A firm that makes parts from composites, plastics, foam and wood needs a twin-head, twin-table five-axis gantry machining robot to trim, drill and mill them. On some days it runs two different jobs side by side. On others, one wide part spans both tables. Parts arrive by crane and stand on fixtures.

The hall is dusty. It has compressed air at 6 bar, and room beside the machine for a control cabinet, a chiller and a safety fence. The firm keeps its tool holders, ISO 7388-1 size 30. Stopping must follow IEC 60204-1.

The maker is a mid-sized machine builder with machining, fabrication, sheet-metal, painting and assembly shops. Foundries, forges, moulders, heat treaters and suppliers of motion parts and electronics are within reach.

| Need | Target or limit |
|---|---|
| Machines a year | 10 |
| Floor, over all travel | at most 9,500 × 7,500 mm |
| Height, over all travel | at most 4,700 mm |
| Mass | at most 12 t |
| Each table | at least 1,400 × 2,200 mm |
| Both tables together | at least 3,300 mm wide |
| Load on each table, with fixture | 800 kg |
| Clear space between a table at loading and the heads | at least 2,500 mm |
| Height of tool tip over table, with a 130 mm tool | from 100 mm or lower to 850 mm or higher |
| Tool turn and tilt | at least ±360° and ±100° |
| Level and vertical speed | at least 30 and 15 m/min |
| Spindle | at least 20,000 rpm and 4.5 kW |
| Side force at tool tip | 250 N |
| Tools for each head | at least 7, up to 3 kg each |
| Repeatability | ±0.05 mm over 300 mm |
| Supply | 380 V, 50 Hz, 29 kW |

# The design

### Two jobs, or one wide part

Each head needs its own lengthwise motion, yet nothing may stand between the tables when one part spans them. That settles the layout: a fixed beam on two outer columns, with two tables running under it. Each saddle on the beam carries a vertical ram and a two-axis head.

| Choice | Taken | Alternative | Why it loses |
|---|---|---|---|
| Lengthwise motion | moving tables | fixed tables, travelling beam | shorter on the floor, but both heads share one lengthwise position |
| Beds | welded steel | concrete, 7.6 × 1.0 × 0.3 m | 5.5 t each; the pair leaves 1 t for the rest |
| Table drive | rack and pinion | 50 mm ball screw, 40 mm lead | whips above about 300 rpm over 5.7 m; 30 m/min needs 750 |
| Ram | 300 mm square tube, 8 mm wall | 200 mm, same wall | bends 0.05 mm at the tip under 250 N, against 0.015 mm |
| Head | one-sided arm | fork | at a tool change one of its arms meets the magazine's guard, whichever way it is turned |

### Travel and room

The tool works in one plane across the machine. A table needs its own length of 2,500 mm under it, plus the run to the loading place, so travel is 5,700 mm. The tables together sweep 8,280 mm of floor.

Each ram moves 4,000 mm along the beam and 900 mm vertically. At the top its cap is at 2,220 + 1,750 + 275 = 4,245 mm.

### Forces on the slides

Moving masses are estimates to be weighed: an empty table 725 kg, a saddle with ram and head 590 kg, and ram with head 310 kg of that.

- **Table guides.** With 800 kg centred over one side's bearer, that bearer carries (800 + 363) × 9.81 = 11.4 kN. It stands 140 mm outside the rail, which is 400 mm from the middle, so the rail carries (800 × 940 / 800 + 363) × 9.81 = 12.8 kN. Three size 35 blocks share it, 4.3 kN each against a rating of 49.5 kN. The 20 mm shoe bends over a 105 mm lever. Counting only the three 80 mm block lengths, its stress is 75 MPa, a third of S235's yield.
- **Table drive.** 13.8 N m × 10 / 0.03 m, less losses, gives 4.3 kN. That accelerates 1,525 kg at 2.8 m/s².
- **Saddle drive.** 8.6 N m through the same reduction gives 2.7 kN, or 4.6 m/s². Both saddles share one line of racks.
- **Vertical drive.** A 32 × 10 screw turns 9.5 N m into about 5.4 kN. Ram and head weigh 3.0 kN. An 80 mm air cylinder with a 25 mm rod lifts 4,536 mm² × 0.6 MPa = 2.7 kN, which leaves most of the motor's force for motion. Without air, the weight puts 4.8 N m on the 15 N m brake.

### Turning the tool

The tip is 257 mm from the tilt axis, so 250 N asks 64 N m. The tilted spindle's weight adds about 10 N m. The tilt drive gives 83 N m through a 100:1 strain wave reducer, and the turning drive 134 N m through 80:1.

Both reducers are hollow, so leads and hoses run down the middle. Turning ±540° twists 1.5 m of free lead by 360° a metre. Tilting ±120° twists 0.5 m by 240° a metre. Belts put the motors beside the bores.

### Changing tools

Each column carries a disc with eight sprung forks. Seven hold tools; the eighth stays free for the one in the spindle. The ram's own sideways travel pushes the holder home, so no gripper is needed. A setter switch on the pedestal trips for tools from 65 mm long.

### Straight seats from welded frames

Ten machines a year do not repay casting patterns for a 7.6 m bed. Frames are welded and stress-relieved, and only then are the rail, rack and flange seats milled.

| Pieces | Material | Process and what it asks |
|---|---|---|
| Beds, columns, beam, saddles, rams | mild steel S235 | sawn and laser-cut, welded; 5 mm of stock on mounting faces |
| Bed covers, drive boxes, ram caps, console housing | steel DC01 | laser-cut and bent; each bed cover is split into four lengths |
| Table tops | aluminium 6061-T6 | routed from plate; four plates a table |
| Head neck, arm, cradle | aluminium 6061-T6 | milled; pilots and dowels locate them |
| Nut block, screw housing | steel C45 | milled; turned and bored |
| Tool forks, cable sleeves | acetal | milled; turned |
| Head cover | ABS | sheet drawn over a tool; 3° draft and rounded edges |

Rails, racks, gearboxes, reducers, motors, screws, spindles, cylinders, chains and bellows are bought.

### Keeping dust out, leads in

Pleated covers close the beam's rails and the rams' rails below the saddles. A fixed cover shields each bed; the carriage reaches out through a slot under each edge.

Supply leads and hoses plug in behind each plinth. Those for the saddles and rams rise inside the columns, cross inside the beam, and follow chains. Each table has its own chain inside the bed. Pumps oil the blocks, ball nuts and racks through metering distributors.

### Assembly and service

1. Join the beds with three bolted ties; fit plinths, tables and columns.
2. Lift on the beam; fit its rails and racks.
3. Join each saddle and ram on the bench, tightening the vertical blocks on their rails, then hang the unit on the beam.
4. Add heads, chains, magazines, bellows and console.

Panels open the ram, covers open the beam's cable turns, and the table and saddle drives come off with their plates.

### Check against the brief

| Target | Verdict |
|---|---|
| 10 a year | not shown: shop hours, and a mill for the 7.6 m beds, must be settled with the maker |
| Floor | met: 8,280 × 6,800 of 9,500 × 7,500 mm |
| Height | met: 4,245 of 4,700 mm |
| Mass | met on estimate: 10 of 12 t |
| Each table | met: 1,600 × 2,500 mm, for 1,400 × 2,200 |
| Tables together | met: 3,690 mm for 3,300, with a 490 mm gap; the control must keep both in step under a wide part |
| 800 kg load | met on the sums above for a load centred lengthwise; other places and table sag to be worked out and tested |
| Loading space | met: about 2,780 mm for 2,500 at the nearer table, with the head turned to its widest |
| Tip height | met: 56 to 956 mm, for 100 to 850 |
| Turn, tilt | met: ±540°, ±120°, for ±360°, ±100° |
| Speed | met: 35 and 20 m/min, for 30 and 15 |
| Spindle | met: 24,000 rpm, 5.5 kW, for 20,000 and 4.5 |
| 250 N at tip | met by the head drives, with 74 of 83 N m in tilt; whole-machine stiffness to be tested |
| Tools | met: 8 a head for 7, one of them in the spindle; 3 kg grip to be tested |
| Tool holders | met: taper and forks suit ISO 7388-1 size 30; pull studs to be matched to the drawbar |
| Repeatability | to be tested: mesh 0.03 mm plus 3 arcmin at 30 mm radius gives 0.056 mm of lost motion, over half the 0.1 mm band; reducers, beam sag and heat must be added up first |
| Supply | missed at full load: motor ratings total 2 × 14.2 = 28.4 kW at the shaft, which leaves 0.6 kW for losses. The axes seldom run at full power together, but the control must cap their sum |
| Stopping to IEC 60204-1 | to be tested with the cabinet, whose category 1 stop circuit is still to be drawn |

These points stay open, and the buyer must say whether the first three suit the parts:

- A level tool works no lower than 313 mm over the table, so side work needs a tall fixture. A ram 200 mm longer would bring that to 113 mm, but raise its bending by 40% and drop the tip's highest place to 756 mm, below the target.
- A level tool reaches a front face only if it stands 197 mm behind the left table's front edge.
- The heads cannot pass: a limit switch starts their stop with the rams' axes about 860 mm apart, and their buffers meet at 810 mm.
- One saddle at midspan sags the beam by up to 5,800 N × 4,574³ / (48 × 210,000 × 4.71 × 10⁸) = 0.12 mm, and its overhang twists the beam as well. The other head feels part of it, so the control must correct for both positions.
- The bed slots and table racks are open to dust; the blocks rely on their double seals. Brush strips for the slots and guards for the racks must be added.

Two things I don't accept, and what prevents them:

- **A slide that breaks through its buffers.** A loaded table at full speed carries 1,525 × 0.583² / 2 = 259 J, and its turning motor about 55 J more. If the mains fail, its brake needs 314 J / 5,000 N = 63 mm, plus reaction time, but the buffers begin 40 mm past the travel. A saddle, with 590 × 0.583² / 2 + 55 = 155 J, meets its single buffer after 20 mm. A 40 × 40 mm rubber buffer, squeezed by half, takes only about 4 N/mm² × 1,257 / 40 × 20² / 2 = 25 J. The buffers are therefore M33 shock absorbers for 170 J each, 340 J a pair. That is under a tenth above 155 and 314 J, so the slides must be weighed before release, and larger absorbers fitted if they prove heavier. Their bodies reach 98 mm back from the stops' faces, so the left table's whole run lies 60 mm further back than its bed would otherwise allow; no travel is lost.
- **A gearbox that breaks in an emergency stop.** It would cut the slide off from its motor's brake. At the motors' full peak a table's 12 kN would put 360 N m, and a saddle's 8 kN would put 240 N m, on gearboxes rated at 180 N m. The drives therefore limit both motors to 18 N m, which makes 180 N m at the gearbox and 6 kN at the rack. A loaded table then stops in 314 / 6,000 = 52 mm and a saddle in 155 / 6,000 = 26 mm, plus reaction time. If a limit switch starts the stop at full speed, the shock absorbers take the rest.

design.py (build123d, millimetres) builds the pieces and their assembly, and ends with product, the parts list, where each made piece names the folder of its shop programs. Part 1 of 6:

FILE: design.py
"""Twin-head, twin-table five-axis gantry machining robot.

x runs along the beam, y along the beds, z up. Pieces that both halves share are drawn for the right half, where +x is the outer side.
"""
import math
from contextlib import contextmanager
from functools import cache

from build123d import *


X, Y, Z = Vector(1, 0, 0), Vector(0, 1, 0), Vector(0, 0, 1)
BOTH = (-1, 1)


def grid(us, vs):
    return [(u, v) for u in us for v in vs]


def either(*values):
    return [s * v for v in values for s in BOTH]


def row(count, pitch):
    return [(k - (count - 1) / 2) * pitch for k in range(count)]


def ring(d, count, first=0):
    return [(d / 2 * math.cos(a), d / 2 * math.sin(a)) for a in (math.radians(first + 360 * k / count) for k in range(count))]


# Screws: pitch, clearance hole, head diameter and key. Cap screws are class 12.9; every screw on a moving body gets threadlocker
PITCH = {3: 0.5, 4: 0.7, 5: 0.8, 6: 1, 8: 1.25, 10: 1.5, 12: 1.75, 16: 2, 20: 2.5}
CLEAR = {3: 3.4, 4: 4.5, 5: 5.5, 6: 6.6, 8: 9, 10: 11, 12: 13.5, 16: 17.5, 20: 22}
HEAD = {3: 5.5, 4: 7, 5: 8.5, 6: 10, 8: 13, 10: 16, 12: 18, 16: 24}
KEY = {3: 2.5, 4: 3, 5: 4, 6: 5, 8: 6, 10: 8, 12: 10, 16: 14}
WASHERS, CLINCH_HOLE = {6: (6.4, 18, 1.6), 8: (8.4, 24, 2), 16: (17, 30, 3)}, 5.4  # bore, outside, thickness; the hole of an M4 clinch nut
LEAD_IN, SHEET, FIT = 0.5, 2, 0.04  # chamfer of seats; cover sheet; play that comes off a pilot
DOWEL_FIT = 0.02  # a dowel's hole is reamed so much under size where it is pressed in, and so much over where it slips in

# Every weldment is stress-relieved, and then milled: a mounting face loses its stock, and a seat is sunk beside a shoulder
WELD_STOCK, SEAT_DEEP = 5, 5

X_TRAVEL, Y_TRAVEL, Z_TRAVEL, C_TRAVEL, B_TRAVEL = 4000, 5700, 900, 540, 120
X_OUT, RAM_TOP_Z = 2670, 2220  # the ram 10 past the tool change; its foot at the top of the stroke
TABLE_Y, RAM_X, RAM_Z, HEAD_TURN = (-340, 5440), (930, 745), (2010, 2045), (180, 0)

# Ball rails, size 35, on milled pads
RAIL_W, RAIL_H, RAIL_WAIST, RAIL_SINK = 34, 29, 25, 12
RAIL_PITCH = 80
BLOCK_W, BLOCK_L, BLOCK_STEEL, BLOCK_H, BLOCK_GAP = 70, 112, 80, 55, 7.5
BLOCK_SCREWS, NIPPLE, NIPPLE_Z = grid(either(25), either(25)), (8, 8), 44
PAD_W, PAD_T, PAD_SHOULDER, PAD_L, SHORT_PAD_L = 60, 20, 4, 1600, 960
Y_RAIL_L, X_RAIL_L, Z_RAIL_L = 4 * PAD_L + SHORT_PAD_L, 4 * PAD_L, PAD_L

# Racks and pinions, module 2
MODULE, RACK_TEETH, PINION_TEETH, RACK_W, RACK_SCREW_Z = 2, 320, 30, 24, 14
TOOTH = math.pi * MODULE
RACK_L, PINION_R = RACK_TEETH * TOOTH, MODULE * PINION_TEETH / 2
RACK_SCREW_TEETH, RACK_DOWEL_TEETH, SHORT_RACK_TEETH, RACK_RUN = 20, 5, 40, row(3, RACK_L)
RACK_BAR_W, X_RACK_SEAT, Y_RACK_SEAT, BACKLASH = 30, 35, 10, 0.03  # the seats' heights over beam and bed; the play of the whole mesh
X_RACKS = [("Rack", RACK_TEETH, x - SHORT_RACK_TEETH * TOOTH / 2) for x in RACK_RUN] + [("Short rack", SHORT_RACK_TEETH, 1.5 * RACK_L)]  # piece, teeth and middle

# Limit switches trip just past the travel; further on, shock absorbers (on Z, rubber buffers) meet the slides while blocks and pinions are still fully on
BUFFER, Z_BUFFER, X_OVERRUN, Y_OVERRUN = (25, 40, 33, 98), (50, 45, 10, 28), 20, 40  # across, high, stud or threaded body, its length
SWITCH_D, SWITCH_L, SWITCH_GAP, SWITCH_SLOT, LIMIT_PAST = 12, 65, 2, 10, 8  # steel reaches a switch's axis 8 past the travel, and trips it 3 sooner
SWITCH_BRACKET, SWITCH_BRACKET_X, HEADS_APART, SADDLE_FLAG, CYLINDER_SWITCH = (6, 60, 105), 328, 340, (20, 30, 12), (8.9, 6, 30)
STOP, STOP_REACH, Y_STOP_X, X_STOP_Z, BUMPER_L, SCREW_BUMPER = (50, 40, 110), 85, 465, 2580, 105, (36, 66, 12)

# Central oiling: a pump for each half, metering distributors on the slides, and a felt roll under each rack
OIL_PUMP, OIL_PUMP_AT, OIL_PUMP_SCREWS, OIL_PUMP_PORTS, OIL_WAY_AT = (140, 110, 200), (1940, 220), grid(either(50), [112]), (-78, -70, -62), (2060, 150)
OIL_BAR, OIL_OUTLETS, OIL_PORT, OIL_SCREWS, OIL_LINE = (90, 20, 14), row(5, 12), 6, either(38), 4
SHOE_OIL_AT, SADDLE_OIL_ZS, SADDLE_OIL_WAYS, RACK_OILER, RACK_OILER_OFF, FELT_NIP = (462, 340), (2440, 2640), (2395, 2800), (20, 50, 8, 12), 100, 0.3

# Planetary gearbox, frame 120, 10 to 1
GEAR_RATIO, GEAR_FLANGE, GEAR_BODY, GEAR_L, GEAR_PILOT = 10, 120, 112, 125, 90
GEAR_SHAFT, GEAR_SHOULDER, GEAR_REACH, GEAR_KEY, GEAR_KEY_TOP = 25, 18, 68, 8, 15.5
GEAR_SCREWS, KEYWAY_TOP = ring(140, 4, 45), GEAR_KEY_TOP + 0.3

# Servo frames: flange, its thickness, pilot, bolt circle, screw, shaft, its length
FRAME_130, FRAME_80, FRAME_60 = (130, 12, 110, 145, 8, 22, 50), (80, 8, 70, 90, 6, 19, 35), (60, 7, 50, 70, 5, 14, 32)
X_MOTOR_L, Y_MOTOR_L, Z_MOTOR_L, C_MOTOR_L, B_MOTOR_L, MAGAZINE_MOTOR_L = 290, 280, 262, 140, 140, 145

# Beds; x from the bed's middle
BED_X, BED_W, BED_TOP, BED_UNDER = 1045, 1000, 506, 180
SLEEPERS, SLEEPER_PITCH, SLEEPER_W, SLEEPER_T = 9, 920, 270, 12
BED_L = (SLEEPERS - 1) * SLEEPER_PITCH + SLEEPER_W
TOE_X, TOE_Z, TOE_TOP, FOOT_W, FOOT_T, POCKET_X, WALL_T = 615, 45, 165, 160, 20, 475, 10
PLINTH_SLEEPERS = (6, 7)  # these have no outer toe, as the plinth stands there
BED_TUBE, BED_TUBE_WALL, SIDE_H, Y_RAIL_X = 180, 6, 250, 400
Y_RAIL_Z, Y_RAIL_YS, Y_RACK_Y, Y_PINION_Z = BED_UNDER + BED_TUBE + PAD_T, (3760, 3820), 4470, 366
CROSS_W, CROSS_H, CROSS_Z, POST, POST_SCREWS = 120, 60, 225, (80, 25), grid(either(28), [0])
RIB_W, RIB_H, RIB_WALL, RIB_L, STRINGER_WALL, STRINGER_XS = 50, 30, 5, 980, 3, row(3, 300)
COVER_T, COVER_LIP, END_T, END_Z, LUG_X, LUG = 3, 46, 5, 135, -360, (60, 30, 6)
COVER_SCREW_X, COVER_SCREW_Y = 440, 12  # from the middle of a rib
TIE_YS, TIE_X, TIE_Z, TIE_W, TIE_H, TIE_FLANGE, TIE_GUSSET = (700, 3450, 7130), 680, 85, 120, 80, (15, 280, 120), (200, 75, 8)
TIE_SCREWS = grid(either(112), either(35))

# Tables; y from the table's front edge
TABLE_W, TABLE_L, TABLE_UNDER, FRAME_W, FRAME_H = 1600, 2500, 515, 50, 70
TABLE_CROSS_YS = (25, 430, 840, 1250, 1660, 2070, 2475)
STRIP_XS, STRIP_T, TOP_T, TOP_GAP, TOP_PITCH = either(155, 465, 775), 15, 30, 2, 625
TOP_YS, TOP_SCREW_YS, TOP_GRID = row(4, TOP_PITCH), either(208), grid(row(5, 310), row(3, 208))
STRIP_L = 2440  # the router's length
GROOVE_YS, GROOVE_W, GROOVE_DEEP = either(104), 10, 2
Y_BLOCK_YS, SHOE_W, SHOE_L, SHOE_T, SHOE_X = row(3, 680), 200, 1440, 20, 458
SHOE_GROOVE, SHOE_GROOVE_Y = (24, 15), 552  # leads and oil lines cross the bed's slot in these, under the bearer
BEARER_X, BEARER_W, BEARER_H, BEARER_YS, BEARER_SCREWS = 540, 40, 60, (-850, 1000), either(205, 470, 700)
Y_DRIVE_Y, Y_PLATE_T, Y_PLATE_SCREWS, Y_PLATE_Z = 1970, 20, either(80, 200), 485
BOX_L, BOX_ZS, BOX_XS, BOX_SCREW_ZS, BOX_HOOD = 470, (250, 510), (560, 993), (290, 470), (185, 120, 30)
BOX_CABLE_AT, BOX_VENTS = (TABLE_L / 2 + SHOE_GROOVE_Y - Y_DRIVE_Y, 447), (120, 8, 24, 12)  # length, width, pitch and count of the slots
Y_CHAIN_X, Y_CHAIN_Y, Y_CHAIN_FIXED, Y_CHAIN_RUN, Y_TRAY = -220, 1700, 4250, 3200, (100, 25, 5)
Y_LEADS_X = 140  # the bed's standing leads lie on its cross tubes, beside the posts
Y_TRAY_L, Y_TRAY_END, TRAY_POST, TRAY_DROP, Y_ARM_XS, Y_ARM_SCREWS = 3300, 4300, (60, 10), 5, (180, 440), (375, 420)

# Plinths and columns
COLUMN, COLUMN_WALL, COLUMN_X, COLUMN_Y, FLANGE_T, CABLE_WAY = 350, 10, 2287, 5890, 20, 120
PLINTH_Y, PLINTH_L, PLINTH_TOP, DECK_T, PLINTH_FLANGE = 6100, 1140, 375, 15, (1230, 425)
PLINTH_XS = (BED_X + BED_W / 2 + FLANGE_T, COLUMN_X + COLUMN / 2)
PLINTH_SCREWS = [(y, 400) for y in row(5, 230)] + grid(either(594), (230, 310))
PLINTH_FOOT, PLINTH_FOOT_XS, PLINTH_TOE, FOOT_GUSSET, FLANGE_GUSSET = (215, 180), (1715, 2354), 105, (95, 90, 10), (95, 50, 10)
PEDESTAL_YS, PEDESTAL_H, CAP_YS, PEDESTAL_GUSSET = (5850, 6200), 350, (5670, 6400), (140, 255, 16)
PEDESTAL_GUSSET_X, PEDESTAL_GUSSET_YS = 145, (5705, 6055, 6345)
COLUMN_Z, COLUMN_TOP = PLINTH_TOP + PEDESTAL_H + 2 * FLANGE_T, 2230
FOOT_SCREWS = grid(row(3, 150), [-198]) + grid(row(3, 120), [470]) + grid(either(156), [310])
COLUMN_RIB, COLUMN_RIB_X, WEDGE, WEDGE_X, KNEE, KNEE_Y = (40, 130, 16), 105, (250, 525, 10), 130, (700, 675, 10), 140
HEAD_PLATE_XS, HEAD_PLATE_W, HEAD_SCREWS = (-897, 223), 440, grid((-790, -390, 0, 160), either(198))
FOOT_DOWELS, HEAD_DOWELS = grid(either(156), [390]), grid([-590], either(198))
SOCKET_PLATE, SOCKET_HATCH, SOCKET_PLATE_SCREWS = (260, 200, 5), (220, 160), grid(either(120), either(60))
SOCKET_XS, SOCKET_Z, SOCKET_CUT, SOCKET_SCREWS = (2210, 2360), 220, (36, 112), grid(either(16), either(65))
COUPLER_X, COUPLER_PORTS, EARTH_AT, EARTH_STUD = 2285, row(6, 16), (2285, 340), (13, 18, 8, 12)
SETTER_BOSS, SETTER_H = (34, 34, 10), 75  # the setter meets every tool from 65 long
SETTER_X, SETTER_Z, SETTER_TUBE, SETTER_L, SETTER_PLATE, SETTER_SCREWS = 2345, 645, 50, 400, (90, 110, 10), grid(row(4, 23), either(43))

# Beam
BEAM_H, BEAM_Z, BEAM_BAY, BULKHEAD_T, BEAM_CABLE_X, BEAM_CABLE_D = 450, 2495, 1600, 10, 110, 114
BEAM_FRONT, BEAM_BACK, BEAM_TOP = COLUMN_Y - COLUMN / 2, COLUMN_Y + COLUMN / 2, BEAM_Z + BEAM_H / 2
X_RAIL_ZS, X_PINION_Z = (2335, 2665), 2462
HAND_HOLE_XS, HAND_COVER, HAND_SCREWS = (BEAM_CABLE_X, 2620), 150, grid(either(62), either(62))
GUIDE_L, GUIDE_T, GUIDE_Y, ROOF_LAP, LEDGE_Y, GUIDE_PLAY = 1697, 4, 5650, 31, 5585, 0.3  # the bellows' guides
SLIDER, SLIDER_SCREW_YS, HEEL_ZS = (35, 8, 15), (5622, 5636), (2275, 2288)  # reach, thickness and depth of its hook
BELLOWS_X, BELLOWS_YS, BELLOWS_H, BELLOWS_Z, PLEAT, CUFF, CLOTH = 3400, (5475, 5646), 500, 2520, 21, 12, 1
FOLD, FOLD_OPEN = 45, 0.85  # depth of the beam's folds; how far a fold opens at full stretch
STIFFENER_XS = ((-3045, -2705, -2355, -2005, -1655), (-415, -270, 80), (1455, 1800, 2140, 2485, 2825, 3055))
END_BRACKET_T, END_BRACKET_SCREWS = 4, grid((5770, 5850), either(150))
RAILING_XS, RAILING_L, RAILING_TUBE, RAILING_ZS = row(3, 1380), 1320, 40, (2520, 2830, 3165)
RAILING_POSTS, RAILING_SCREW_ZS, RAILING_PAD = row(3, 640), (2550, 2650), (140, 12)
DUCT, DUCT_X, PEG, PEG_Z = (190, 300, 110), -410, (28, 40, 90, 120), 2960
X_CHAIN_Y, X_CHAIN_FIXED, X_CHAIN_RUN, X_CHAIN_TOP, X_TRAY = 5830, 330, 2670, 3125, (2700, 160, 8)

# Cable chains: width, height; their end clips
Y_CHAIN, X_CHAIN, Z_CHAIN, CHAIN_WALL = (60, 45), (140, 80), (80, 50), 2
CLIP_L, CLIP_FOOT, CLIP_CHEEK, CLIP_SCREWS = 60, 6, 3, either(15)

# Saddles; x from the ram's middle
SADDLE_T, SADDLE_XS, SADDLE_ZS, TOWER_W, TOWER_TOP = 25, (-260, 430), (2292, 2748), 300, 3310
SADDLE_BACK = BEAM_FRONT - PAD_T - BLOCK_H + SEAT_DEEP
SADDLE_FRONT = SADDLE_BACK - SADDLE_T
X_BLOCK_XS, X_MOTOR_X, Z_RAIL_X, Z_BLOCK_ZS = (-195, 340), 335, 100, (2390, 2958)
X_PLATE, X_PLATE_SCREWS, X_WINDOW = (124, 184, 10), grid(either(35), either(78)), 118
TOWER_FOOT, TOWER_DEEP, TOWER_SLOPE, TOWER_HOOD_Z = 2820, 285, 145, 3000
CYLINDER_X, CYLINDER_Y, CYLINDER_W, CYLINDER_L, CYLINDER_SCREWS = 222, 5335, 95, 1135, grid(either(36), either(36))
SHELF_Z, SHELF_T, SHELF_W, SHELF_FRONT, SHELF_GUSSET = 2700, 20, 116, 5280, (190, 125, 10)
X_LEDGE, Z_BRACKET, Z_BRACKET_T, Z_BRACKET_YS, Z_BRACKET_ZS = (80, 160, 6), (115, 155, 100), 3, (5352, 5800), (1570, 2885)
Z_CHAIN_RUN, Z_CHAIN_X, Z_CLIP_Z, X_SWITCH, FLAG = 1250, 65, 35, (-205, 2580), (60, 45, 20)
RISER_W, Z_SCREW_SINK, NUT_PAD_T = 80, 12, 55

# Rams; from the middle of the ram's foot
RAM_Y, RAM_W, RAM_WALL, RAM_H, C_PLATE_T, RAM_FLANGE_T, RAM_TOP_T = 5300, 300, 8, 1750, 35, 15, 20
Z_RAIL_Z, SCREW_Y, NUT_Z, NUT_BLOCK, NUT_BLOCK_SCREWS = 900, 200, 2898, (90, 56), grid(either(30), either(15))
SCREW_D, SCREW_LEAD, SCREW_ZS, JOURNAL, BEARING_D, BEARING_W = 32, 10, (580, 1620), 25, 52, 15
NUT_D, NUT_SCREWS = 50, [p for k, p in enumerate(ring(65, 8)) if k % 4 != 2]
HOUSING_D, HOUSING_SPIGOT, HOUSING_SCREWS, RETAINER_T, RETAINER_SCREWS = 90, 64, ring(77, 4, 45), 8, ring(72, 4, 45)
TAIL_W, TAIL_T, TAIL_PAD, TAIL_SCREWS, COUPLING_D, COUPLING_ZS = 90, 22, (100, 10, 40), either(35), 52, (1668, 1728)
RISER_L = SADDLE_FRONT - RAM_Y - RAM_W / 2 - PAD_T - BLOCK_H
CAP_W, CAP_H, CAP_FRONT, CAP_LEAN, CAP_BACK, CAP_SCREW_XS = 250, 275, -27, 27, 268, either(90)
PANEL, PANEL_Z, WINDOW_D, WINDOW_ZS, PANEL_SCREWS = (200, 1000), 1215, 114, (950, 1200, 1450), grid(either(88), row(4, 320))
LOW_PANEL, LOW_PANEL_Z, LOW_WINDOW_ZS, LOW_PANEL_SCREWS = (200, 440), 270, (170, 370), grid(either(88), either(208))
HATCH, HATCH_Z, HATCH_SCREWS, FITTINGS = (110, 210), 190, grid(either(43), either(93)), [(75, 160), (75, 225)]
HATCH_Y, HATCH_PORT, RAM_CABLE_D, RAM_CABLE_AT = -5, 64, 83, (Z_BRACKET_YS[0] - RAM_Y + 22, Z_BRACKET_ZS[0] - 18)  # ports by hole saw
LUG_Z, LUG_H, LUG_W, LUG_BASE, LUG_SCREWS = 400, 56, 70, (20, 130), grid(either(54), either(16))
ROD_JOINT_D, ROD_JOINT_FLANGE, ROD_JOINT_SCREWS, ROD_L, ROD_THREAD, ROD_IN, PISTON_H = 48, 8, grid(either(26), either(26)), 1008, 40, 28, 40
POINTER_Y, POINTER_Z, POINTER_BRACKET, POINTER_SCREWS = -80, 680, (36, 110, 150), grid(either(25), [-40])
Z_CUFF, Z_BELLOWS_FOOT, Z_BELLOWS_TOP, Z_FOOT_SCREWS = (133, 100), 50, 2325, grid(either(60), [72])
BUSHES = {"Laser": (12.5, RAM_WALL, 6), "Column": (25, COLUMN_WALL, 14), "Console": (16.5, SHEET, 8), "Drive": (32, Y_PLATE_T - 4, 22),  # hole, wall and bore
          "Beam": (BEAM_CABLE_D, COLUMN_WALL, 100), "Tower": (44, WALL_T, 34), "Ram": (RAM_CABLE_D, RAM_WALL, 70), "Cap": (44, RAM_TOP_T, 30)}
TOWER_PORT, RAM_EARTH_AT, BEARING_NIP = (45, 45), (-46, 1445), 0.2
BOARD, BOARD_Z, BOARD_SCREWS, STANDOFF = (70, 50, 1.6), 1450, grid(either(30), either(20)), 12
C_PLATE_SCREWS, C_PLATE_DOWELS = grid(either(122), either(122, 45)), grid(either(122), [0])

# Hollow strain wave reducers
C_GEAR = dict(od=175, flange=14, pcd=158, screw=6, body=140, depth=40, out=30, length=79, bore=46, shaft=55, face=118, face_pcd=88, pilot=74, hub=64, hub_pcd=55, ratio=80)
B_GEAR = dict(od=147, flange=11, pcd=132, screw=5, body=115, depth=32.5, out=25, length=65.5, bore=36, shaft=44, face=97, face_pcd=72, pilot=60, hub=54, hub_pcd=45, ratio=100)
PILOT_H, PILOT_SEAT, CLOCK_ANGLE, CLOCK_DEEP = 3.5, 4, 45, 10  # each output has a pilot, and a dowel between two of its screws

# HTD 5M belts, 1 to 1
BELT_PITCH, BELT_W, PULLEY_W, C_TEETH, B_TEETH, C_CENTRES, B_CENTRES = 5, 15, 20, 48, 40, 95, 275
C_BELT_Z, C_MOTOR_Z, C_STAND, C_STAND_SCREWS = 68, 93, (116, 84, 10), grid(either(51), (-27, -1))

# Heads; from the C output face, with the arm toward -y
HEAD_W, NECK_H, NECK_END, NECK_R, NECK_BLEND, NECK_ROOF, NECK_ROOM, NECK_LID_T = 190, 109, 75, 40, 25, 35, 124, 3
ARM_YS, ARM_TOP, ARM_R, ARM_WALL, ARM_FLOOR, ARM_LIP, B_Z, B_SEAT = (-220, -100), -8, 24, 13, -135, 14, -347, -118
NECK_SCREWS, NECK_LID_SCREWS = grid(either(73), (-47, -92)), grid(either(78), (-55, 30))
NECK_DOWELS, CRADLE_DOWELS, DOWEL_DEEP, LID_PLAY = grid(either(78), [-70]), grid(either(74), [-10]), 14, 0.2
LEAD_CLIP_X, LEAD_CLIP_Z, LEAD_CLIPS, CLIP_BAND, CRADLE_NOTCH = 50, -185, {-1: 20, 1: 13}, (2.3, 12, 7.5, 1.8), (32, 84)  # the clips' bundles; band's thickness and width, screw's offset, tab
COVER_DEEP, COVER_WALL, COVER_R, COVER_DRAFT, COVER_SEAM, COVER_SCREWS_AT = 50, 3, 18, 3, 2, grid([ARM_YS[0] - 8.5], (-110, -290))
GASKET_T, SLEEVE_FLANGES, SLEEVE_SCREWS, B_SLEEVE_L = 3, {"C": 68, "B": 42}, ring(57, 3, 90), 140  # the seam squeezes the foam by a third
B_BELT_Y, B_MOTOR_Y, B_STAND_W, B_STAND_ZS, B_STAND_SCREWS = -200, -178, 70, (-150, -112), grid(either(15), [-131])
DISC_D, DISC_T, CRADLE_W, CRADLE_ZS, CRADLE_GAP, CAP_EAR, CAP_R = 176, 16, 170, (-60, 40), 1, 22, 75
CRADLE_SCREWS, CLAMP_SCREWS = grid(either(74), (8, -28)), grid(either(74), (28, -48))
SPINDLE_D, SPINDLE_CAP, SPINDLE_TOP, SPINDLE_NOSE, GAUGE_Z, TIP_Z = 125, 150, 195, -92, -128, -257
PORT_BLOCK_YS, PORT_BLOCK_ZS = (-97, -45), (150, 190)  # on the spindle's cap, toward the arm
PORTS = {"power": (-44, -82, 26, 36), "sensors": (-66, -58, 14, 30), "release": (34, -88, 12, 16), "purge": (50, -88, 12, 16), "water in": (52, -68, 14, 20), "water out": (67, -56, 14, 20)}  # x, y, across, long

# Tool holders to ISO 7388-1, size 30; z from the gauge line
TAPER_D, TAPER_L, HOLDER_D, HOLDER_FLANGE_ZS = 31.75, 47.8, 50, (-3.2, -19.1)
GROOVE_Z, GROOVE_ROOT, GROOVE_APEX, GROOVE_ANGLE = -11.1, 44.3, 38.3, 60

# Magazines
MAGAZINE_X, MAGAZINE_Z, POCKETS, POCKET_R = 2840, 1165, 8, 180
GUARD_R, GUARD_H, GUARD_T, GUARD_ARC, GUARD_NOTCH, GUARD_SCREWS = 245, 135, 3, 120, 100, grid((-55, 55), either(108))
ARM_TUBE, ARM_Y, ARM_ZS, ARM_PLATE, ARM_SCREWS, ARM_OUT = 70, 5790, (775, 1305), (140, 15), grid(either(54), row(3, 225)), MAGAZINE_X + 30
BRACE_TUBE, BRACE_RUN, BRACE_RISE, OUTRIGGER_YS, BOOM_YS, BOOM_Z, BOOM_PORTS = 60, 230, 330, (5390, 5825), (5120, 5840), 1250, either(250)
MAGAZINE_SHELF, MAGAZINE_GUSSET, MAGAZINE_GUSSET_YS, CHEEK_H, STRAP = (-75, 100, 260, 12), (110, 150, 8), (-85, 85), 155, (30, 400, 15)
GUSSET_HOLE = (22, 35, 45)  # across, and its place from the corner
HUB_D, HUB_FLANGE, HUB_Z, HUB_SCREWS, CAROUSEL_D, CAROUSEL_T = 56, 110, 1050, ring(86, 4, 45), 290, 10
FREE_POCKET, GROOVE_PLAY = 3, 0.1  # the rear pocket waits for the tool that is in the spindle
FORK_T, FORK_W, FORK_SEAT, FORK_SCREWS = 8, 60, 44.8, [(-70, 0), (-50, 0)]
FORK_SNAP, FORK_LEAD_IN, FORK_TIP, FORK_WAIST, FORK_SLOT = 0.7, 20, 16, (-34, 23), (-40, 28, 8)  # each finger's barb and its angle; the slot's end, width and radius

# Console; from the middle of its base
CONSOLE_AT, BASE, BASE_Z, CONSOLE_FEET = (2575, 730), (450, 540, 15), 15, grid(either(195), either(240))
CONSOLE_ANCHORS = grid(either(100), [170])  # two M12 floor anchors behind the stand
CONSOLE_EARTH_AT = (80, 60)  # inside the stand, straight below the screen
STAND_W, STAND_YS, STAND_KNEE, DESK_W, DESK_FRONT, DESK_LIP, DESK_L, DESK_SLOPE, DESK_T = 310, (-155, 115), 690, 390, (-235, 900), 68, 600, 37, 55
DESK_NOSE = 20
PANEL_W, SCREEN, KEYS, BEZEL = 280, (322, 562), (50, 317), 8  # the two units' ends along the slope
BUTTONS = {"Stop button": [(-108, -88)], "Blue button": [(-62, -94), (105, -98)], "Green button": [(-24, -94), (105, -52)], "Selector": [(26, -98), (64, -98)]}


# ---------------------------------------------------------------- features that many pieces share

def block(xs, ys, zs, mode=Mode.ADD):
    with Locations((min(xs), min(ys), min(zs))):
        Box(*(abs(b - a) for a, b in (xs, ys, zs)), align=(Align.MIN,) * 3, mode=mode)


def boss(d, points, way, length, mode=Mode.ADD):
    with Locations(*[Plane(p, z_dir=way) for p in points]):
        Cylinder(d / 2, length, align=(Align.CENTER, Align.CENTER, Align.MIN), mode=mode)


def holes(d, points, way, depth):
    boss(d, points, way, depth, Mode.SUBTRACT)


def sunk_holes(size, points, way, depth, sink=None):
    """Clearance holes with a counterbore for a cap screw's head."""
    holes(CLEAR[size], points, way, depth)
    holes(HEAD[size] + 1, points, way, sink or size + 1)


def pressed(d):
    return d - DOWEL_FIT


def slipped(d):
    return d + DOWEL_FIT


def switch_slot(plane, at):
    """Lets a limit switch be set along the plane's x."""
    with BuildSketch(plane) as sketch:
        with Locations(at):
            SlotCenterToCenter(SWITCH_SLOT, SWITCH_D + 0.5)
    return sketch.sketch


def seat(d, point, way, depth):
    """A bore with a lead-in chamfer."""
    holes(d, [point], way, depth)
    with Locations(Plane(point, z_dir=way)):
        Cone(d / 2 + LEAD_IN, d / 2, LEAD_IN, align=(Align.CENTER, Align.CENTER, Align.MIN), mode=Mode.SUBTRACT)


def on_x(x, points):
    return [(x, y, z) for y, z in points]


def on_y(y, points):
    return [(x, y, z) for x, z in points]


def on_z(z, points):
    return [(x, y, z) for x, y in points]


def about(centre, points):
    return [(centre[0] + u, centre[1] + v) for u, v in points]


def outline(plane, points, radius=0):
    with BuildSketch(plane) as sketch:
        Polygon(*points, align=None)
        if radius:
            fillet(sketch.vertices(), radius)
    return sketch.sketch


def rounded(plane, w, h, radius, centre=(0, 0)):
    with BuildSketch(plane) as sketch:
        with Locations(centre):
            RectangleRounded(w, h, radius)
    return sketch.sketch


def box_section(plane, w, h, wall):
    with BuildSketch(plane) as sketch:
        RectangleRounded(w, h, 2 * wall)
        RectangleRounded(w - 2 * wall, h - 2 * wall, wall, mode=Mode.SUBTRACT)
    return sketch.sketch


def folded(plane, path, t):
    """The section of a bent sheet round its middle line, with an inner radius of one thickness."""
    with BuildSketch(plane) as sketch:
        with BuildLine():
            FilletPolyline(*path, radius=1.5 * t)
        trace(line_width=t)
    return sketch.sketch


def turned(points):
    """Half the section of a round piece, as radius and height."""
    return outline(Plane.XZ, points)


def tube(plane, w, h, wall, length):
    with BuildPart() as piece:
        extrude(box_section(plane, w, h, wall), amount=length / 2, both=True)
    return piece.part


def flat(length, width, height):
    with BuildPart() as piece:
        Box(length, width, height)
    return piece.part


def gusset(run, rise, t):
    """A triangular rib along +x and +z, with a short land at each tip."""
    with BuildPart() as piece:
        extrude(outline(Plane.XZ, [(0, 0), (run, 0), (run, t), (t, rise), (0, rise)]), amount=t / 2, both=True)
    return piece.part


# ---------------------------------------------------------------- beds

def sleeper_plate(outer_toe):
    toe = [(TOE_X, FOOT_T), (TOE_X, TOE_Z), (BED_W / 2, TOE_TOP), (BED_W / 2, BED_UNDER)]
    outer = toe if outer_toe else [(BED_W / 2 - 2, FOOT_T), (BED_W / 2 - 2, BED_UNDER)]
    with BuildPart() as piece:
        extrude(outline(Plane.XZ, outer + [(-x, z) for x, z in toe[::-1]]), amount=SLEEPER_T / 2, both=True)
    return piece.part


def make_sleeper_plate():
    return sleeper_plate(True)


def make_plinth_sleeper_plate():
    return sleeper_plate(False)


def make_bed_foot():
    with BuildPart() as piece:
        Box(FOOT_W, SLEEPER_W, FOOT_T)
        holes(CLEAR[20], [(FOOT_W / 8, 0, FOOT_T / 2)], -Z, FOOT_T)  # for an M20 anchor; the foot is levelled on shims
    return piece.part


def make_pocket_wall():
    return flat(WALL_T, SLEEPER_W - 2 * SLEEPER_T, BED_UNDER - FOOT_T)


def make_bed_tube():  # half a bed long, for the saw
    return tube(Plane.XZ, BED_TUBE, BED_TUBE, BED_TUBE_WALL, BED_L / 2)


def make_plinth_bed_tube():
    """Leaves room for the tips of the plinth's lower screws."""
    with BuildPart() as piece:
        add(make_bed_tube())
        lower = [(y, z) for y, z in PLINTH_SCREWS if z < BED_UNDER + BED_TUBE]
        holes(CLEAR[10], on_x(BED_TUBE / 2, about((PLINTH_Y - 0.75 * BED_L, -BED_UNDER - BED_TUBE / 2), lower)), -X, BED_TUBE_WALL)
    return piece.part


def bed_side(half, size=0, screws=()):
    """The front (0) or rear (1) half of a side, with those of the bed's tapped holes that fall on it."""
    with BuildPart() as piece:
        block(either(WALL_T / 2), (0, BED_L / 2), (0, SIDE_H))
        if screws:
            here = [(y - half * BED_L / 2, z - BED_UNDER) for y, z in screws if y // (BED_L / 2) == half]
            holes(size, on_x(WALL_T / 2, here), -X, WALL_T)
    return piece.part


def rack_screws(teeth):
    return row(teeth // RACK_SCREW_TEETH, RACK_SCREW_TEETH * TOOTH)


def rack_dowels(teeth):
    return either((teeth / 2 - RACK_DOWEL_TEETH) * TOOTH)


def rack_bar(teeth, high, screw, deep):
    """A rack's seat on y = 0, with a shoulder over its back; the pitch line is z = 0."""
    xs, top = either((round(teeth * TOOTH) - 1) / 2), MODULE + RACK_BAR_W
    with BuildPart() as piece:
        block(xs, (0, high), (MODULE, top))
        block(xs, (-SEAT_DEEP, 0), (RACK_W - MODULE, top))
        holes(screw, on_y(0, grid(rack_screws(teeth), [RACK_SCREW_Z])), Y, deep)
        holes(pressed(6), on_y(0, grid(rack_dowels(teeth), [RACK_SCREW_Z])), Y, deep)
    return piece.part


def make_y_rack_bar():
    return rack_bar(RACK_TEETH, Y_RACK_SEAT, CLEAR[6], Y_RACK_SEAT)


Y_RACK_SCREWS = [(Y_RACK_Y + a + b, Y_PINION_Z + PINION_R + RACK_SCREW_Z) for a in RACK_RUN for b in rack_screws(RACK_TEETH)]


def make_outer_front_side():
    return bed_side(0)


def make_outer_rear_side():
    return bed_side(1, 10, about((PLINTH_Y, 0), PLINTH_SCREWS))


def make_inner_front_side():
    return bed_side(0, 6, Y_RACK_SCREWS)


def make_inner_rear_side():
    return bed_side(1, 6, Y_RACK_SCREWS)


def rail_screws(length):
    return row(length // RAIL_PITCH, RAIL_PITCH)


def rail_pad(length):
    """Seat of a size 35 rail on z = 0, with a shoulder to push it against."""
    with BuildPart() as piece:
        block(either(length / 2), either(PAD_W / 2), (-PAD_T, 0))
        block(either(length / 2), (RAIL_W / 2, PAD_W / 2), (0, PAD_SHOULDER))
        holes(8, on_z(0, grid(rail_screws(length), [0])), -Z, PAD_T)
    return piece.part


def make_rail_pad():
    return rail_pad(PAD_L)


def make_short_rail_pad():
    return rail_pad(SHORT_PAD_L)


def make_bed_cross_tube():
    return tube(Plane.YZ, CROSS_W, CROSS_H, 4, 2 * Y_RAIL_X - BED_TUBE)


RIB_Z, CROSS_TOP = BED_TOP - COVER_T - RIB_H / 2, CROSS_Z + CROSS_H / 2


def make_cover_post():
    with BuildPart() as piece:
        block(either(POST[0] / 2), either(POST[1] / 2), (CROSS_TOP - RIB_Z + RIB_H / 2, 0))
        holes(8, on_z(0, POST_SCREWS), -Z, 22)
    return piece.part


def make_cover_rib():
    with BuildPart() as piece:
        extrude(box_section(Plane.YZ, RIB_W, RIB_H, RIB_WALL), amount=RIB_L / 2, both=True)
        holes(5, on_z(RIB_H / 2, grid(either(COVER_SCREW_X), either(COVER_SCREW_Y))), -Z, RIB_WALL)
        holes(CLEAR[8], on_z(-RIB_H / 2, POST_SCREWS), Z, RIB_WALL)
        holes(HEAD[8] + 2, on_z(RIB_H / 2, POST_SCREWS), -Z, RIB_WALL)  # the screw's head passes the top wall
    return piece.part


def make_cover_stringer():
    """Carries the cover between two ribs, so that it can be walked on."""
    return tube(Plane.XZ, RIB_H, RIB_H, STRINGER_WALL, SLEEPER_PITCH - RIB_W)


COVER_SCREWS = grid(either(COVER_SCREW_X), (COVER_SCREW_Y, SLEEPER_PITCH + COVER_SCREW_Y, 2 * SLEEPER_PITCH - COVER_SCREW_Y))


def bed_cover(overhang):  # in four lengths, for the brake
    """Spans two bays from the rib at y = 0."""
    x, z = BED_W / 2 - COVER_T / 2, -COVER_T / 2
    with BuildPart() as piece:
        extrude(folded(Plane.XZ.offset(overhang), [(-x, -COVER_LIP), (-x, z), (x, z), (x, -COVER_LIP)], COVER_T), amount=overhang + 2 * SLEEPER_PITCH, dir=Y)
        holes(CLEAR[5], on_z(0, COVER_SCREWS), -Z, COVER_T)
    return piece.part


def make_end_cover():
    return bed_cover(SLEEPER_W / 2)


def make_middle_cover():
    return bed_cover(0)


def make_bed_end_plate():
    return flat(BED_W, END_T, BED_TOP - END_Z)


def make_end_stop():
    """Stands on z = 0; its buffer looks along +y."""
    with BuildPart() as piece:
        block(either(STOP[0] / 2), (-STOP[1], 0), (0, STOP[2]))
        holes(BUFFER[2], [(0, 0, STOP_REACH)], -Y, BUFFER[3] + 5)
    return piece.part


def make_switch_bracket():
    """Stands on z = 0; its switch looks at the edge of the outer shoe."""
    t, w, h = SWITCH_BRACKET
    with BuildPart() as piece:
        block(either(t / 2), either(w / 2), (0, h))
        extrude(switch_slot(Plane.YZ, (0, STOP_REACH)), amount=t, both=True, mode=Mode.SUBTRACT)
    return piece.part


def make_cover_lug():
    return flat(*LUG)


def make_y_chain_tray():
    """A trough that ends at x = 0: one guides the chain's lower run, and a raised one carries the upper run behind the fixed end."""
    w, h, t = Y_TRAY
    with BuildPart() as piece:
        block((-Y_TRAY_L, 0), either(w / 2), (0, h))
        block((-Y_TRAY_L, 0), either(w / 2 - t), (t, h), Mode.SUBTRACT)
        holes(6, [(Y_CHAIN_FIXED - Y_TRAY_END + x, 0, t) for x in CLIP_SCREWS], -Z, t)
    return piece.part


Y_CHAIN_ZS = (CROSS_TOP + Y_TRAY[2] + CLIP_FOOT, Y_RAIL_Z + BLOCK_H + SHOE_T - CLIP_FOOT)
UPPER_TRAY_Z = Y_CHAIN_ZS[1] - Y_CHAIN[1] - TRAY_DROP - Y_TRAY[2]


def make_tray_post():
    return flat(*TRAY_POST, UPPER_TRAY_Z - CROSS_TOP)


def make_tie_bracket():
    with BuildPart() as piece:
        block(either(FLANGE_T / 2), either(TIE_FLANGE[1] / 2), (FOOT_T - TIE_Z, BED_UNDER - TIE_Z))
        holes(12, on_x(FLANGE_T / 2, TIE_SCREWS), -X, FLANGE_T)
    return piece.part


def make_tie_tube():
    return tube(Plane.YZ, TIE_W, TIE_H, 5, 2 * (TIE_X - TIE_FLANGE[0]))


def make_tie_flange():
    with BuildPart() as piece:
        Box(*TIE_FLANGE)
        holes(CLEAR[12], on_x(TIE_FLANGE[0] / 2, TIE_SCREWS), -X, TIE_FLANGE[0])
    return piece.part


def make_tie_gusset():
    return gusset(*TIE_GUSSET)


# ---------------------------------------------------------------- tables

def make_table_side_tube():
    return tube(Plane.XZ, FRAME_W, FRAME_H, 4, TABLE_L - 2 * SHEET)


def make_table_tube_cap():
    with BuildPart() as piece:
        extrude(rounded(Plane.XZ, FRAME_W, FRAME_H, 8), amount=SHEET / 2, both=True)
    return piece.part


def make_table_cross_tube():
    return tube(Plane.YZ, FRAME_W, FRAME_H, 4, TABLE_W - 2 * FRAME_W)


def make_table_strip():
    with BuildPart() as piece:
        Box(FRAME_W - 10, STRIP_L, STRIP_T)
        holes(8, [(0, a + b, STRIP_T / 2) for a in TOP_YS for b in TOP_SCREW_YS], -Z, STRIP_T)
    return piece.part


def make_table_top():  # in four plates, for the router
    with BuildPart() as piece:
        block(either(TABLE_W / 2), either((TOP_PITCH - TOP_GAP) / 2), (-TOP_T, 0))
        for y in GROOVE_YS:
            block(either(TABLE_W / 2), (y - GROOVE_W / 2, y + GROOVE_W / 2), (-GROOVE_DEEP, 0), Mode.SUBTRACT)
        sunk_holes(8, on_z(0, grid(STRIP_XS, TOP_SCREW_YS)), -Z, TOP_T)
        holes(10, on_z(0, TOP_GRID), -Z, 24)  # M10 grid for fixtures
    return piece.part


def make_table_bearer():
    with BuildPart() as piece:
        block(either(BEARER_W / 2), BEARER_YS, (-BEARER_H, 0))
        holes(CLEAR[12], on_z(0, grid([0], BEARER_SCREWS)), -Z, BEARER_H)
        holes(10, [(BEARER_W / 2, Y_DRIVE_Y - TABLE_L / 2 + y, Y_PLATE_Z - TABLE_UNDER) for y in Y_PLATE_SCREWS], -X, BEARER_W)
    return piece.part


def make_carriage_shoe():
    """Lies on three blocks and reaches out through the slot under the cover; both faces are milled."""
    top, (wide, deep) = SHOE_T / 2, SHOE_GROOVE
    with BuildPart() as piece:
        Box(SHOE_W, SHOE_L, SHOE_T)
        for y in either(SHOE_GROOVE_Y):
            block(either(SHOE_W / 2), (y - wide / 2, y + wide / 2), (top - deep, top), Mode.SUBTRACT)
        holes(CLEAR[8], on_z(top, [p for y in Y_BLOCK_YS for p in about((Y_RAIL_X - SHOE_X, y), BLOCK_SCREWS)]), -Z, SHOE_T)
        holes(12, on_z(top, grid([BEARER_X - SHOE_X], BEARER_SCREWS)), -Z, SHOE_T)
        holes(6, on_z(top, grid([x - SHOE_X for x in Y_ARM_SCREWS], either(Y_CHAIN_Y - TABLE_L / 2))), -Z, SHOE_T)
        holes(5, on_z(top, grid([SHOE_OIL_AT[0] - SHOE_X], either(*(SHOE_OIL_AT[1] + y for y in OIL_SCREWS)))), -Z, SHOE_T)
    return piece.part


def make_y_chain_arm():
    with BuildPart() as piece:
        block(Y_ARM_XS, either(CLIP_L / 2), either(CLIP_FOOT / 2))
        holes(CLEAR[6], on_z(CLIP_FOOT / 2, grid(Y_ARM_SCREWS, [0])), -Z, CLIP_FOOT)
        holes(6, on_z(CLIP_FOOT / 2, grid([-Y_CHAIN_X], CLIP_SCREWS)), -Z, CLIP_FOOT)
    return piece.part


RACK_OILER_Z = PINION_R - MODULE - RACK_OILER[0] / 2 + FELT_NIP  # over the pinion's axis; its felt wipes the tips of the rack's teeth


def make_y_drive_plate():
    """Its slots set the mesh of the pinion."""
    half, low, high = BOX_L / 2 - SHEET, BOX_ZS[0] + 2 * SHEET - Y_PINION_Z, BOX_ZS[1] - Y_PINION_Z
    with BuildPart() as piece:
        block(either(Y_PLATE_T / 2), either(half), (low, high))
        holes(GEAR_PILOT, [(Y_PLATE_T / 2, 0, 0)], -X, Y_PLATE_T)
        holes(CLEAR[8], on_x(Y_PLATE_T / 2, GEAR_SCREWS), -X, Y_PLATE_T)
        holes(RACK_OILER[2], [(Y_PLATE_T / 2, -RACK_OILER_OFF, RACK_OILER_Z)], -X, Y_PLATE_T)
        with BuildSketch(Plane.YZ):
            with Locations(*grid(Y_PLATE_SCREWS, [Y_PLATE_Z - Y_PINION_Z])):
                SlotCenterToCenter(4, CLEAR[10], rotation=90)
            with Locations(*about((0, -Y_PINION_Z), [BOX_CABLE_AT])):  # the motor's plug passes here
                Circle(BUSHES["Drive"][0] / 2)
        extrude(amount=Y_PLATE_T, both=True, mode=Mode.SUBTRACT)
        for s in BOTH:
            holes(5, [(0, s * half, z - Y_PINION_Z) for z in BOX_SCREW_ZS], -s * Y, 16)
    return piece.part


def box_vents(x, z):
    """Cooling air for the motor comes in through the floor and leaves under the table."""
    length, width, pitch, count = BOX_VENTS
    with BuildSketch(Plane.XY.offset(z)) as sketch:
        with Locations((x, 0)), GridLocations(1, pitch, 1, count):
            SlotOverall(length, width)
    return sketch.sketch


def make_drive_box():
    y, low, deep = BOX_L / 2 - SHEET / 2, BOX_ZS[0] + SHEET / 2, BOX_XS[1] - BOX_XS[0]
    with BuildPart() as piece:
        extrude(folded(Plane.YZ.offset(BOX_XS[0]), [(-y, BOX_ZS[1]), (-y, low), (y, low), (y, BOX_ZS[1])], SHEET), amount=deep, dir=X)
        block((BOX_XS[1] - 4, BOX_XS[1]), either(BOX_L), (BOX_ZS[1] - 4, BOX_ZS[1]), Mode.SUBTRACT)  # room for the lid's bend
        holes(CLEAR[5], on_y(-BOX_L / 2, grid([BEARER_X + (BEARER_W + Y_PLATE_T) / 2], BOX_SCREW_ZS)), Y, BOX_L)
        extrude(box_vents(BOX_XS[1] - BOX_VENTS[0], low), amount=SHEET, both=True, mode=Mode.SUBTRACT)
    return piece.part


def make_drive_box_lid():
    x, z = BOX_XS[1] + SHEET / 2, BOX_ZS[1] + SHEET / 2
    with BuildPart() as piece:
        extrude(folded(Plane.XZ, [(BOX_XS[0] + 25, z), (x, z), (x, BOX_ZS[0])], SHEET), amount=BOX_L / 2, both=True)
        extrude(box_vents(BOX_XS[0] + BOX_VENTS[0], z), amount=SHEET, both=True, mode=Mode.SUBTRACT)
    return piece.part


def make_box_hood():
    return tube(Plane.YZ, *BOX_HOOD[1:], SHEET, BOX_HOOD[0])


def make_box_hood_cap():
    with BuildPart() as piece:
        extrude(rounded(Plane.YZ, *BOX_HOOD[1:], 2 * SHEET), amount=SHEET / 2, both=True)
    return piece.part


# ---------------------------------------------------------------- plinths and columns

PLINTH_WALL_ZS, PLINTH_BACK = (FOOT_T, PLINTH_TOP - DECK_T), PLINTH_Y + PLINTH_L / 2
SOCKET_Y = PLINTH_BACK + SOCKET_PLATE[2]


def make_plinth_flange():
    with BuildPart() as piece:
        block(either(FLANGE_T / 2), either(PLINTH_FLANGE[0] / 2), (FOOT_T, PLINTH_FLANGE[1]))
        holes(CLEAR[10], on_x(FLANGE_T / 2, PLINTH_SCREWS), -X, FLANGE_T)
        holes(CABLE_WAY, [(FLANGE_T / 2, 0, 110)], -X, FLANGE_T)
    return piece.part


def make_plinth_front_wall():
    with BuildPart() as piece:
        block((PLINTH_XS[0] - COLUMN_X, COLUMN / 2 - WALL_T), either(WALL_T / 2), PLINTH_WALL_ZS)
    return piece.part


def make_plinth_rear_wall():
    """With the socket plate off, an arm reaches the cables through its hatch."""
    hatch, through = (COUPLER_X, SOCKET_Z), lambda d, at: holes(d, on_y(-WALL_T / 2, about((-COLUMN_X, 0), at)), Y, WALL_T)
    with BuildPart() as piece:
        add(make_plinth_front_wall())
        extrude(rounded(Plane.XZ, *SOCKET_HATCH, 15, (hatch[0] - COLUMN_X, hatch[1])), amount=WALL_T, both=True, mode=Mode.SUBTRACT)
        through(6, about(hatch, SOCKET_PLATE_SCREWS) + about(OIL_PUMP_AT, OIL_PUMP_SCREWS))
        through(EARTH_STUD[2], [EARTH_AT])
        through(BUSHES["Column"][0], [OIL_WAY_AT])
    return piece.part


def make_socket_plate():
    w, h, t = SOCKET_PLATE
    with BuildPart() as piece:
        extrude(rounded(Plane.XZ, w, h, 10), amount=t, dir=Y)
        for x in (*SOCKET_XS, COUPLER_X):  # cut-out of a size 24B heavy connector
            extrude(rounded(Plane.XZ, *SOCKET_CUT, 3, (x - COUPLER_X, 0)), amount=t, dir=Y, mode=Mode.SUBTRACT)
            holes(4, on_y(0, about((x - COUPLER_X, 0), SOCKET_SCREWS)), Y, t)
        holes(CLEAR[6], on_y(0, SOCKET_PLATE_SCREWS), Y, t)
    return piece.part


def make_plinth_outer_wall():
    return flat(WALL_T, PLINTH_L, PLINTH_WALL_ZS[1] - FOOT_T)


def make_plinth_rib():
    with BuildPart() as piece:
        Box(WALL_T, PLINTH_L - 2 * WALL_T, PLINTH_WALL_ZS[1] - FOOT_T)
        extrude(rounded(Plane.YZ, 600, 220, 60), amount=WALL_T, both=True, mode=Mode.SUBTRACT)
    return piece.part


def make_plinth_deck():
    with BuildPart() as piece:
        block((PLINTH_XS[0] - COLUMN_X, COLUMN / 2), either(PLINTH_L / 2), either(DECK_T / 2))
        holes(2 * CABLE_WAY, on_z(DECK_T / 2, [(0, y - PLINTH_Y) for y in PEDESTAL_YS]), -Z, DECK_T)
    return piece.part


def make_plinth_foot():
    with BuildPart() as piece:
        Box(*PLINTH_FOOT, FOOT_T)
        holes(CLEAR[20], [(0, PLINTH_FOOT[1] / 4, FOOT_T / 2)], -Z, FOOT_T)  # for an M20 anchor; the foot is levelled on shims
    return piece.part


def make_foot_gusset():
    return gusset(*FOOT_GUSSET)


def make_flange_gusset():
    return gusset(*FLANGE_GUSSET)


def make_pedestal_tube():
    return tube(Plane.XY, COLUMN, COLUMN, COLUMN_WALL, PEDESTAL_H)


def make_pedestal_gusset():
    return gusset(*PEDESTAL_GUSSET)


def column_base(d, dowel):
    with BuildPart() as piece:
        block(either(COLUMN / 2), [y - COLUMN_Y for y in CAP_YS], either(FLANGE_T / 2))
        holes(CABLE_WAY, [(0, 0, FLANGE_T / 2)], -Z, FLANGE_T)
        holes(d, on_z(FLANGE_T / 2, FOOT_SCREWS), -Z, FLANGE_T)
        holes(dowel, on_z(FLANGE_T / 2, FOOT_DOWELS), -Z, FLANGE_T)
    return piece.part


def make_pedestal_cap():
    return column_base(16, pressed(16))


def make_column_foot():
    return column_base(CLEAR[16], slipped(16))


MAGAZINE_CABLE_Z = 1180


def make_column_tube():
    with BuildPart() as piece:
        extrude(box_section(Plane.XY, COLUMN, COLUMN, COLUMN_WALL), amount=COLUMN_TOP - COLUMN_Z)
        holes(BUSHES["Column"][0], [(COLUMN / 2, 0, MAGAZINE_CABLE_Z - COLUMN_Z)], -X, COLUMN_WALL)  # the magazine's cable
    return piece.part


def make_column_rib():
    return gusset(*COLUMN_RIB)


def make_wedge_side():
    return gusset(*WEDGE)


def slope_of(run, rise, t):
    """Length, middle and direction of a gusset's long edge."""
    edge = Vector(t - run, 0, rise - t)
    return edge.length, Vector(run + t, 0, rise + t) / 2, edge.normalized()


def make_wedge_back():
    return flat(round(slope_of(*WEDGE)[0]) - 30, 2 * WEDGE_X - WEDGE[2], WALL_T)


def make_knee_side():
    return gusset(*KNEE)


def make_knee_soffit():
    return flat(round(slope_of(*KNEE)[0]) - 10, 2 * KNEE_Y - KNEE[2], WALL_T)

def column_head(d, dowel):
    with BuildPart() as piece:
        block(HEAD_PLATE_XS, either(HEAD_PLATE_W / 2), either(FLANGE_T / 2))
        holes(CABLE_WAY, [(0, 0, FLANGE_T / 2)], -Z, FLANGE_T)
        holes(d, on_z(FLANGE_T / 2, HEAD_SCREWS), -Z, FLANGE_T)
        holes(dowel, on_z(FLANGE_T / 2, HEAD_DOWELS), -Z, FLANGE_T)
    return piece.part


def make_column_head():
    return column_head(CLEAR[16], slipped(16))


def make_beam_foot():
    return column_head(16, pressed(16))


def setter_plate(d):
    with BuildPart() as piece:
        Box(SETTER_PLATE[0], SETTER_PLATE[2], SETTER_PLATE[1])
        holes(d, on_y(-SETTER_PLATE[2] / 2, SETTER_SCREWS), Y, SETTER_PLATE[2])
        holes(24, [(0, -SETTER_PLATE[2] / 2, 0)], Y, SETTER_PLATE[2])
    return piece.part


def make_setter_pad():
    return setter_plate(6)


def make_setter_flange():
    return setter_plate(CLEAR[6])


def make_front_pedestal_tube():
    with BuildPart() as piece:
        extrude(box_section(Plane.XY, COLUMN, COLUMN, COLUMN_WALL), amount=PEDESTAL_H / 2, both=True)
        holes(24, [(SETTER_X - COLUMN_X, -COLUMN / 2, SETTER_Z - PLINTH_TOP - PEDESTAL_H / 2)], Y, COLUMN)  # the setter's cable
    return piece.part


SETTER_ROOT = PEDESTAL_YS[0] - COLUMN / 2 - 2 * SETTER_PLATE[2]


def make_setter_arm():
    with BuildPart() as piece:
        extrude(box_section(Plane.XZ, SETTER_TUBE, SETTER_TUBE, 4), amount=SETTER_L, dir=-Y)
        holes(CLEAR[10], [(0, RAM_Y - SETTER_ROOT, SETTER_TUBE / 2)], -Z, 4)
        holes(CLEAR[12], [(SETTER_TUBE / 2, SETTER_TUBE / 2 - SETTER_L, 0)], -X, SETTER_TUBE)
    return piece.part


def make_setter_boss():
    with BuildPart() as piece:
        Box(*SETTER_BOSS)
        holes(10, [(0, 0, SETTER_BOSS[2] / 2)], -Z, SETTER_BOSS[2])
    return piece.part


def make_setter_arm_cap():
    with BuildPart() as piece:
        extrude(rounded(Plane.XZ, SETTER_TUBE, SETTER_TUBE, 8), amount=SHEET / 2, both=True)
    return piece.part


# ---------------------------------------------------------------- beam

def beam_bay(middle, cable_x, way, hand_x):
    """One bay between two bulkheads, with a cable way in its top or bottom, and a hand hole in its bottom where the cables turn."""
    with BuildPart() as piece:
        extrude(box_section(Plane.YZ, COLUMN, BEAM_H, COLUMN_WALL), amount=(BEAM_BAY - BULKHEAD_T) / 2, both=True)
        holes(BEAM_CABLE_D, [(cable_x - middle, 0, 0)], way, BEAM_H)
        holes(BEAM_CABLE_D, [(hand_x - middle, 0, 0)], -Z, BEAM_H)
        holes(4, on_z(-BEAM_H / 2, about((hand_x - middle, 0), HAND_SCREWS)), Z, COLUMN_WALL)
    return piece.part


def make_inner_beam_bay():
    return beam_bay(BEAM_BAY / 2, BEAM_CABLE_X, Z, HAND_HOLE_XS[0])


def make_outer_beam_bay():
    return beam_bay(1.5 * BEAM_BAY, COLUMN_X, -Z, HAND_HOLE_XS[1])


def make_hand_hole_cover():
    with BuildPart() as piece:
        extrude(rounded(Plane.XY, HAND_COVER, HAND_COVER, 10), amount=-SHEET)
        holes(CLEAR[4], on_z(0, HAND_SCREWS), -Z, SHEET)
    return piece.part


def make_beam_bulkhead():
    with BuildPart() as piece:
        extrude(rounded(Plane.YZ, COLUMN, BEAM_H, 2 * COLUMN_WALL), amount=BULKHEAD_T / 2, both=True)
        extrude(rounded(Plane.YZ, 200, 300, 60), amount=BULKHEAD_T, both=True, mode=Mode.SUBTRACT)
    return piece.part


def make_beam_end_plate():
    with BuildPart() as piece:
        extrude(rounded(Plane.YZ, COLUMN, BEAM_H, 2 * COLUMN_WALL), amount=BULKHEAD_T / 2, both=True)
        holes(8, on_x(BULKHEAD_T / 2, about((-COLUMN_Y, BELLOWS_Z - BEAM_Z), END_BRACKET_SCREWS)), -X, BULKHEAD_T)
    return piece.part


def make_rack_bar():
    return rack_bar(RACK_TEETH, X_RACK_SEAT, 6, 16)


def make_short_rack_bar():
    return rack_bar(SHORT_RACK_TEETH, X_RACK_SEAT, 6, 16)


def make_x_chain_tray():
    with BuildPart() as piece:
        block((-CLIP_L / 2, X_TRAY[0] - CLIP_L / 2), either(X_TRAY[1] / 2), (0, X_TRAY[2]))
        holes(6, on_z(X_TRAY[2], grid(CLIP_SCREWS, [0])), -Z, X_TRAY[2])
    return piece.part


def make_limit_flag():
    return flat(*FLAG)


def make_hose_duct():
    """Carries the user's extraction hose under the beam."""
    return tube(Plane.YZ, *DUCT[1:], 5, DUCT[0])


BEAM_END, CUFF_H, CUFF_Y = 2 * BEAM_BAY + BULKHEAD_T / 2, BELLOWS_H - 2 * (PLEAT + CLOTH), BELLOWS_YS[0] + PLEAT + CLOTH
STIFFENER_H = BELLOWS_H + 2 * CLOTH


def way_guide(path):
    """In four lengths along the beam; y from the beam's face, z from the bellows' middle."""
    with BuildPart() as piece:
        extrude(folded(Plane.YZ, about((-BEAM_FRONT, -BELLOWS_Z), path), GUIDE_T), amount=GUIDE_L / 2, both=True)
    return piece.part


def make_way_roof():
    """Covers the rails from the beam's top to the bellows, whose sliders hook over its upright edge."""
    y, z = GUIDE_Y + GUIDE_T / 2, BEAM_TOP + GUIDE_T / 2
    return way_guide([(BEAM_FRONT + ROOF_LAP, z), (y, z), (y, BELLOWS_Z + BELLOWS_H / 2)])


def make_way_ledge():
    """Closes the ways from below; the bellows' folds and stiffeners slide on it."""
    y, high, low = GUIDE_Y + GUIDE_T / 2, SADDLE_ZS[0] + GUIDE_T / 2, BELLOWS_Z - STIFFENER_H / 2 - GUIDE_PLAY - GUIDE_T / 2
    return way_guide([(BEAM_FRONT, high), (y, high), (y, low), (LEDGE_Y, low)])


def make_bellows_bracket():
    """Reaches from the beam's end to the last fold of the bellows, and closes it; its back lies between the guides."""
    t, out, y = END_BRACKET_T, BELLOWS_X - BEAM_END, GUIDE_Y + GUIDE_T - COLUMN_Y
    path = [(t / 2, 0), (t / 2, y), (out - t / 2, y), (out - t / 2, CUFF_Y - COLUMN_Y)]
    with BuildPart() as piece:
        extrude(folded(Plane.XY, path, t), amount=CUFF_H / 2, both=True)
        for s in BOTH:
            block((0, out), (BELLOWS_YS[1] - COLUMN_Y, 0), (s * (BEAM_TOP - BELLOWS_Z - 2), s * CUFF_H), Mode.SUBTRACT)
        holes(CLEAR[8], on_x(0, about((-COLUMN_Y, 0), END_BRACKET_SCREWS)), X, t)
    return piece.part


def make_railing_pad():
    with BuildPart() as piece:
        Box(RAILING_L, RAILING_PAD[1], RAILING_PAD[0])
        holes(8, on_y(-RAILING_PAD[1] / 2, grid(RAILING_POSTS, either((RAILING_SCREW_ZS[1] - RAILING_SCREW_ZS[0]) / 2))), Y, RAILING_PAD[1])
    return piece.part
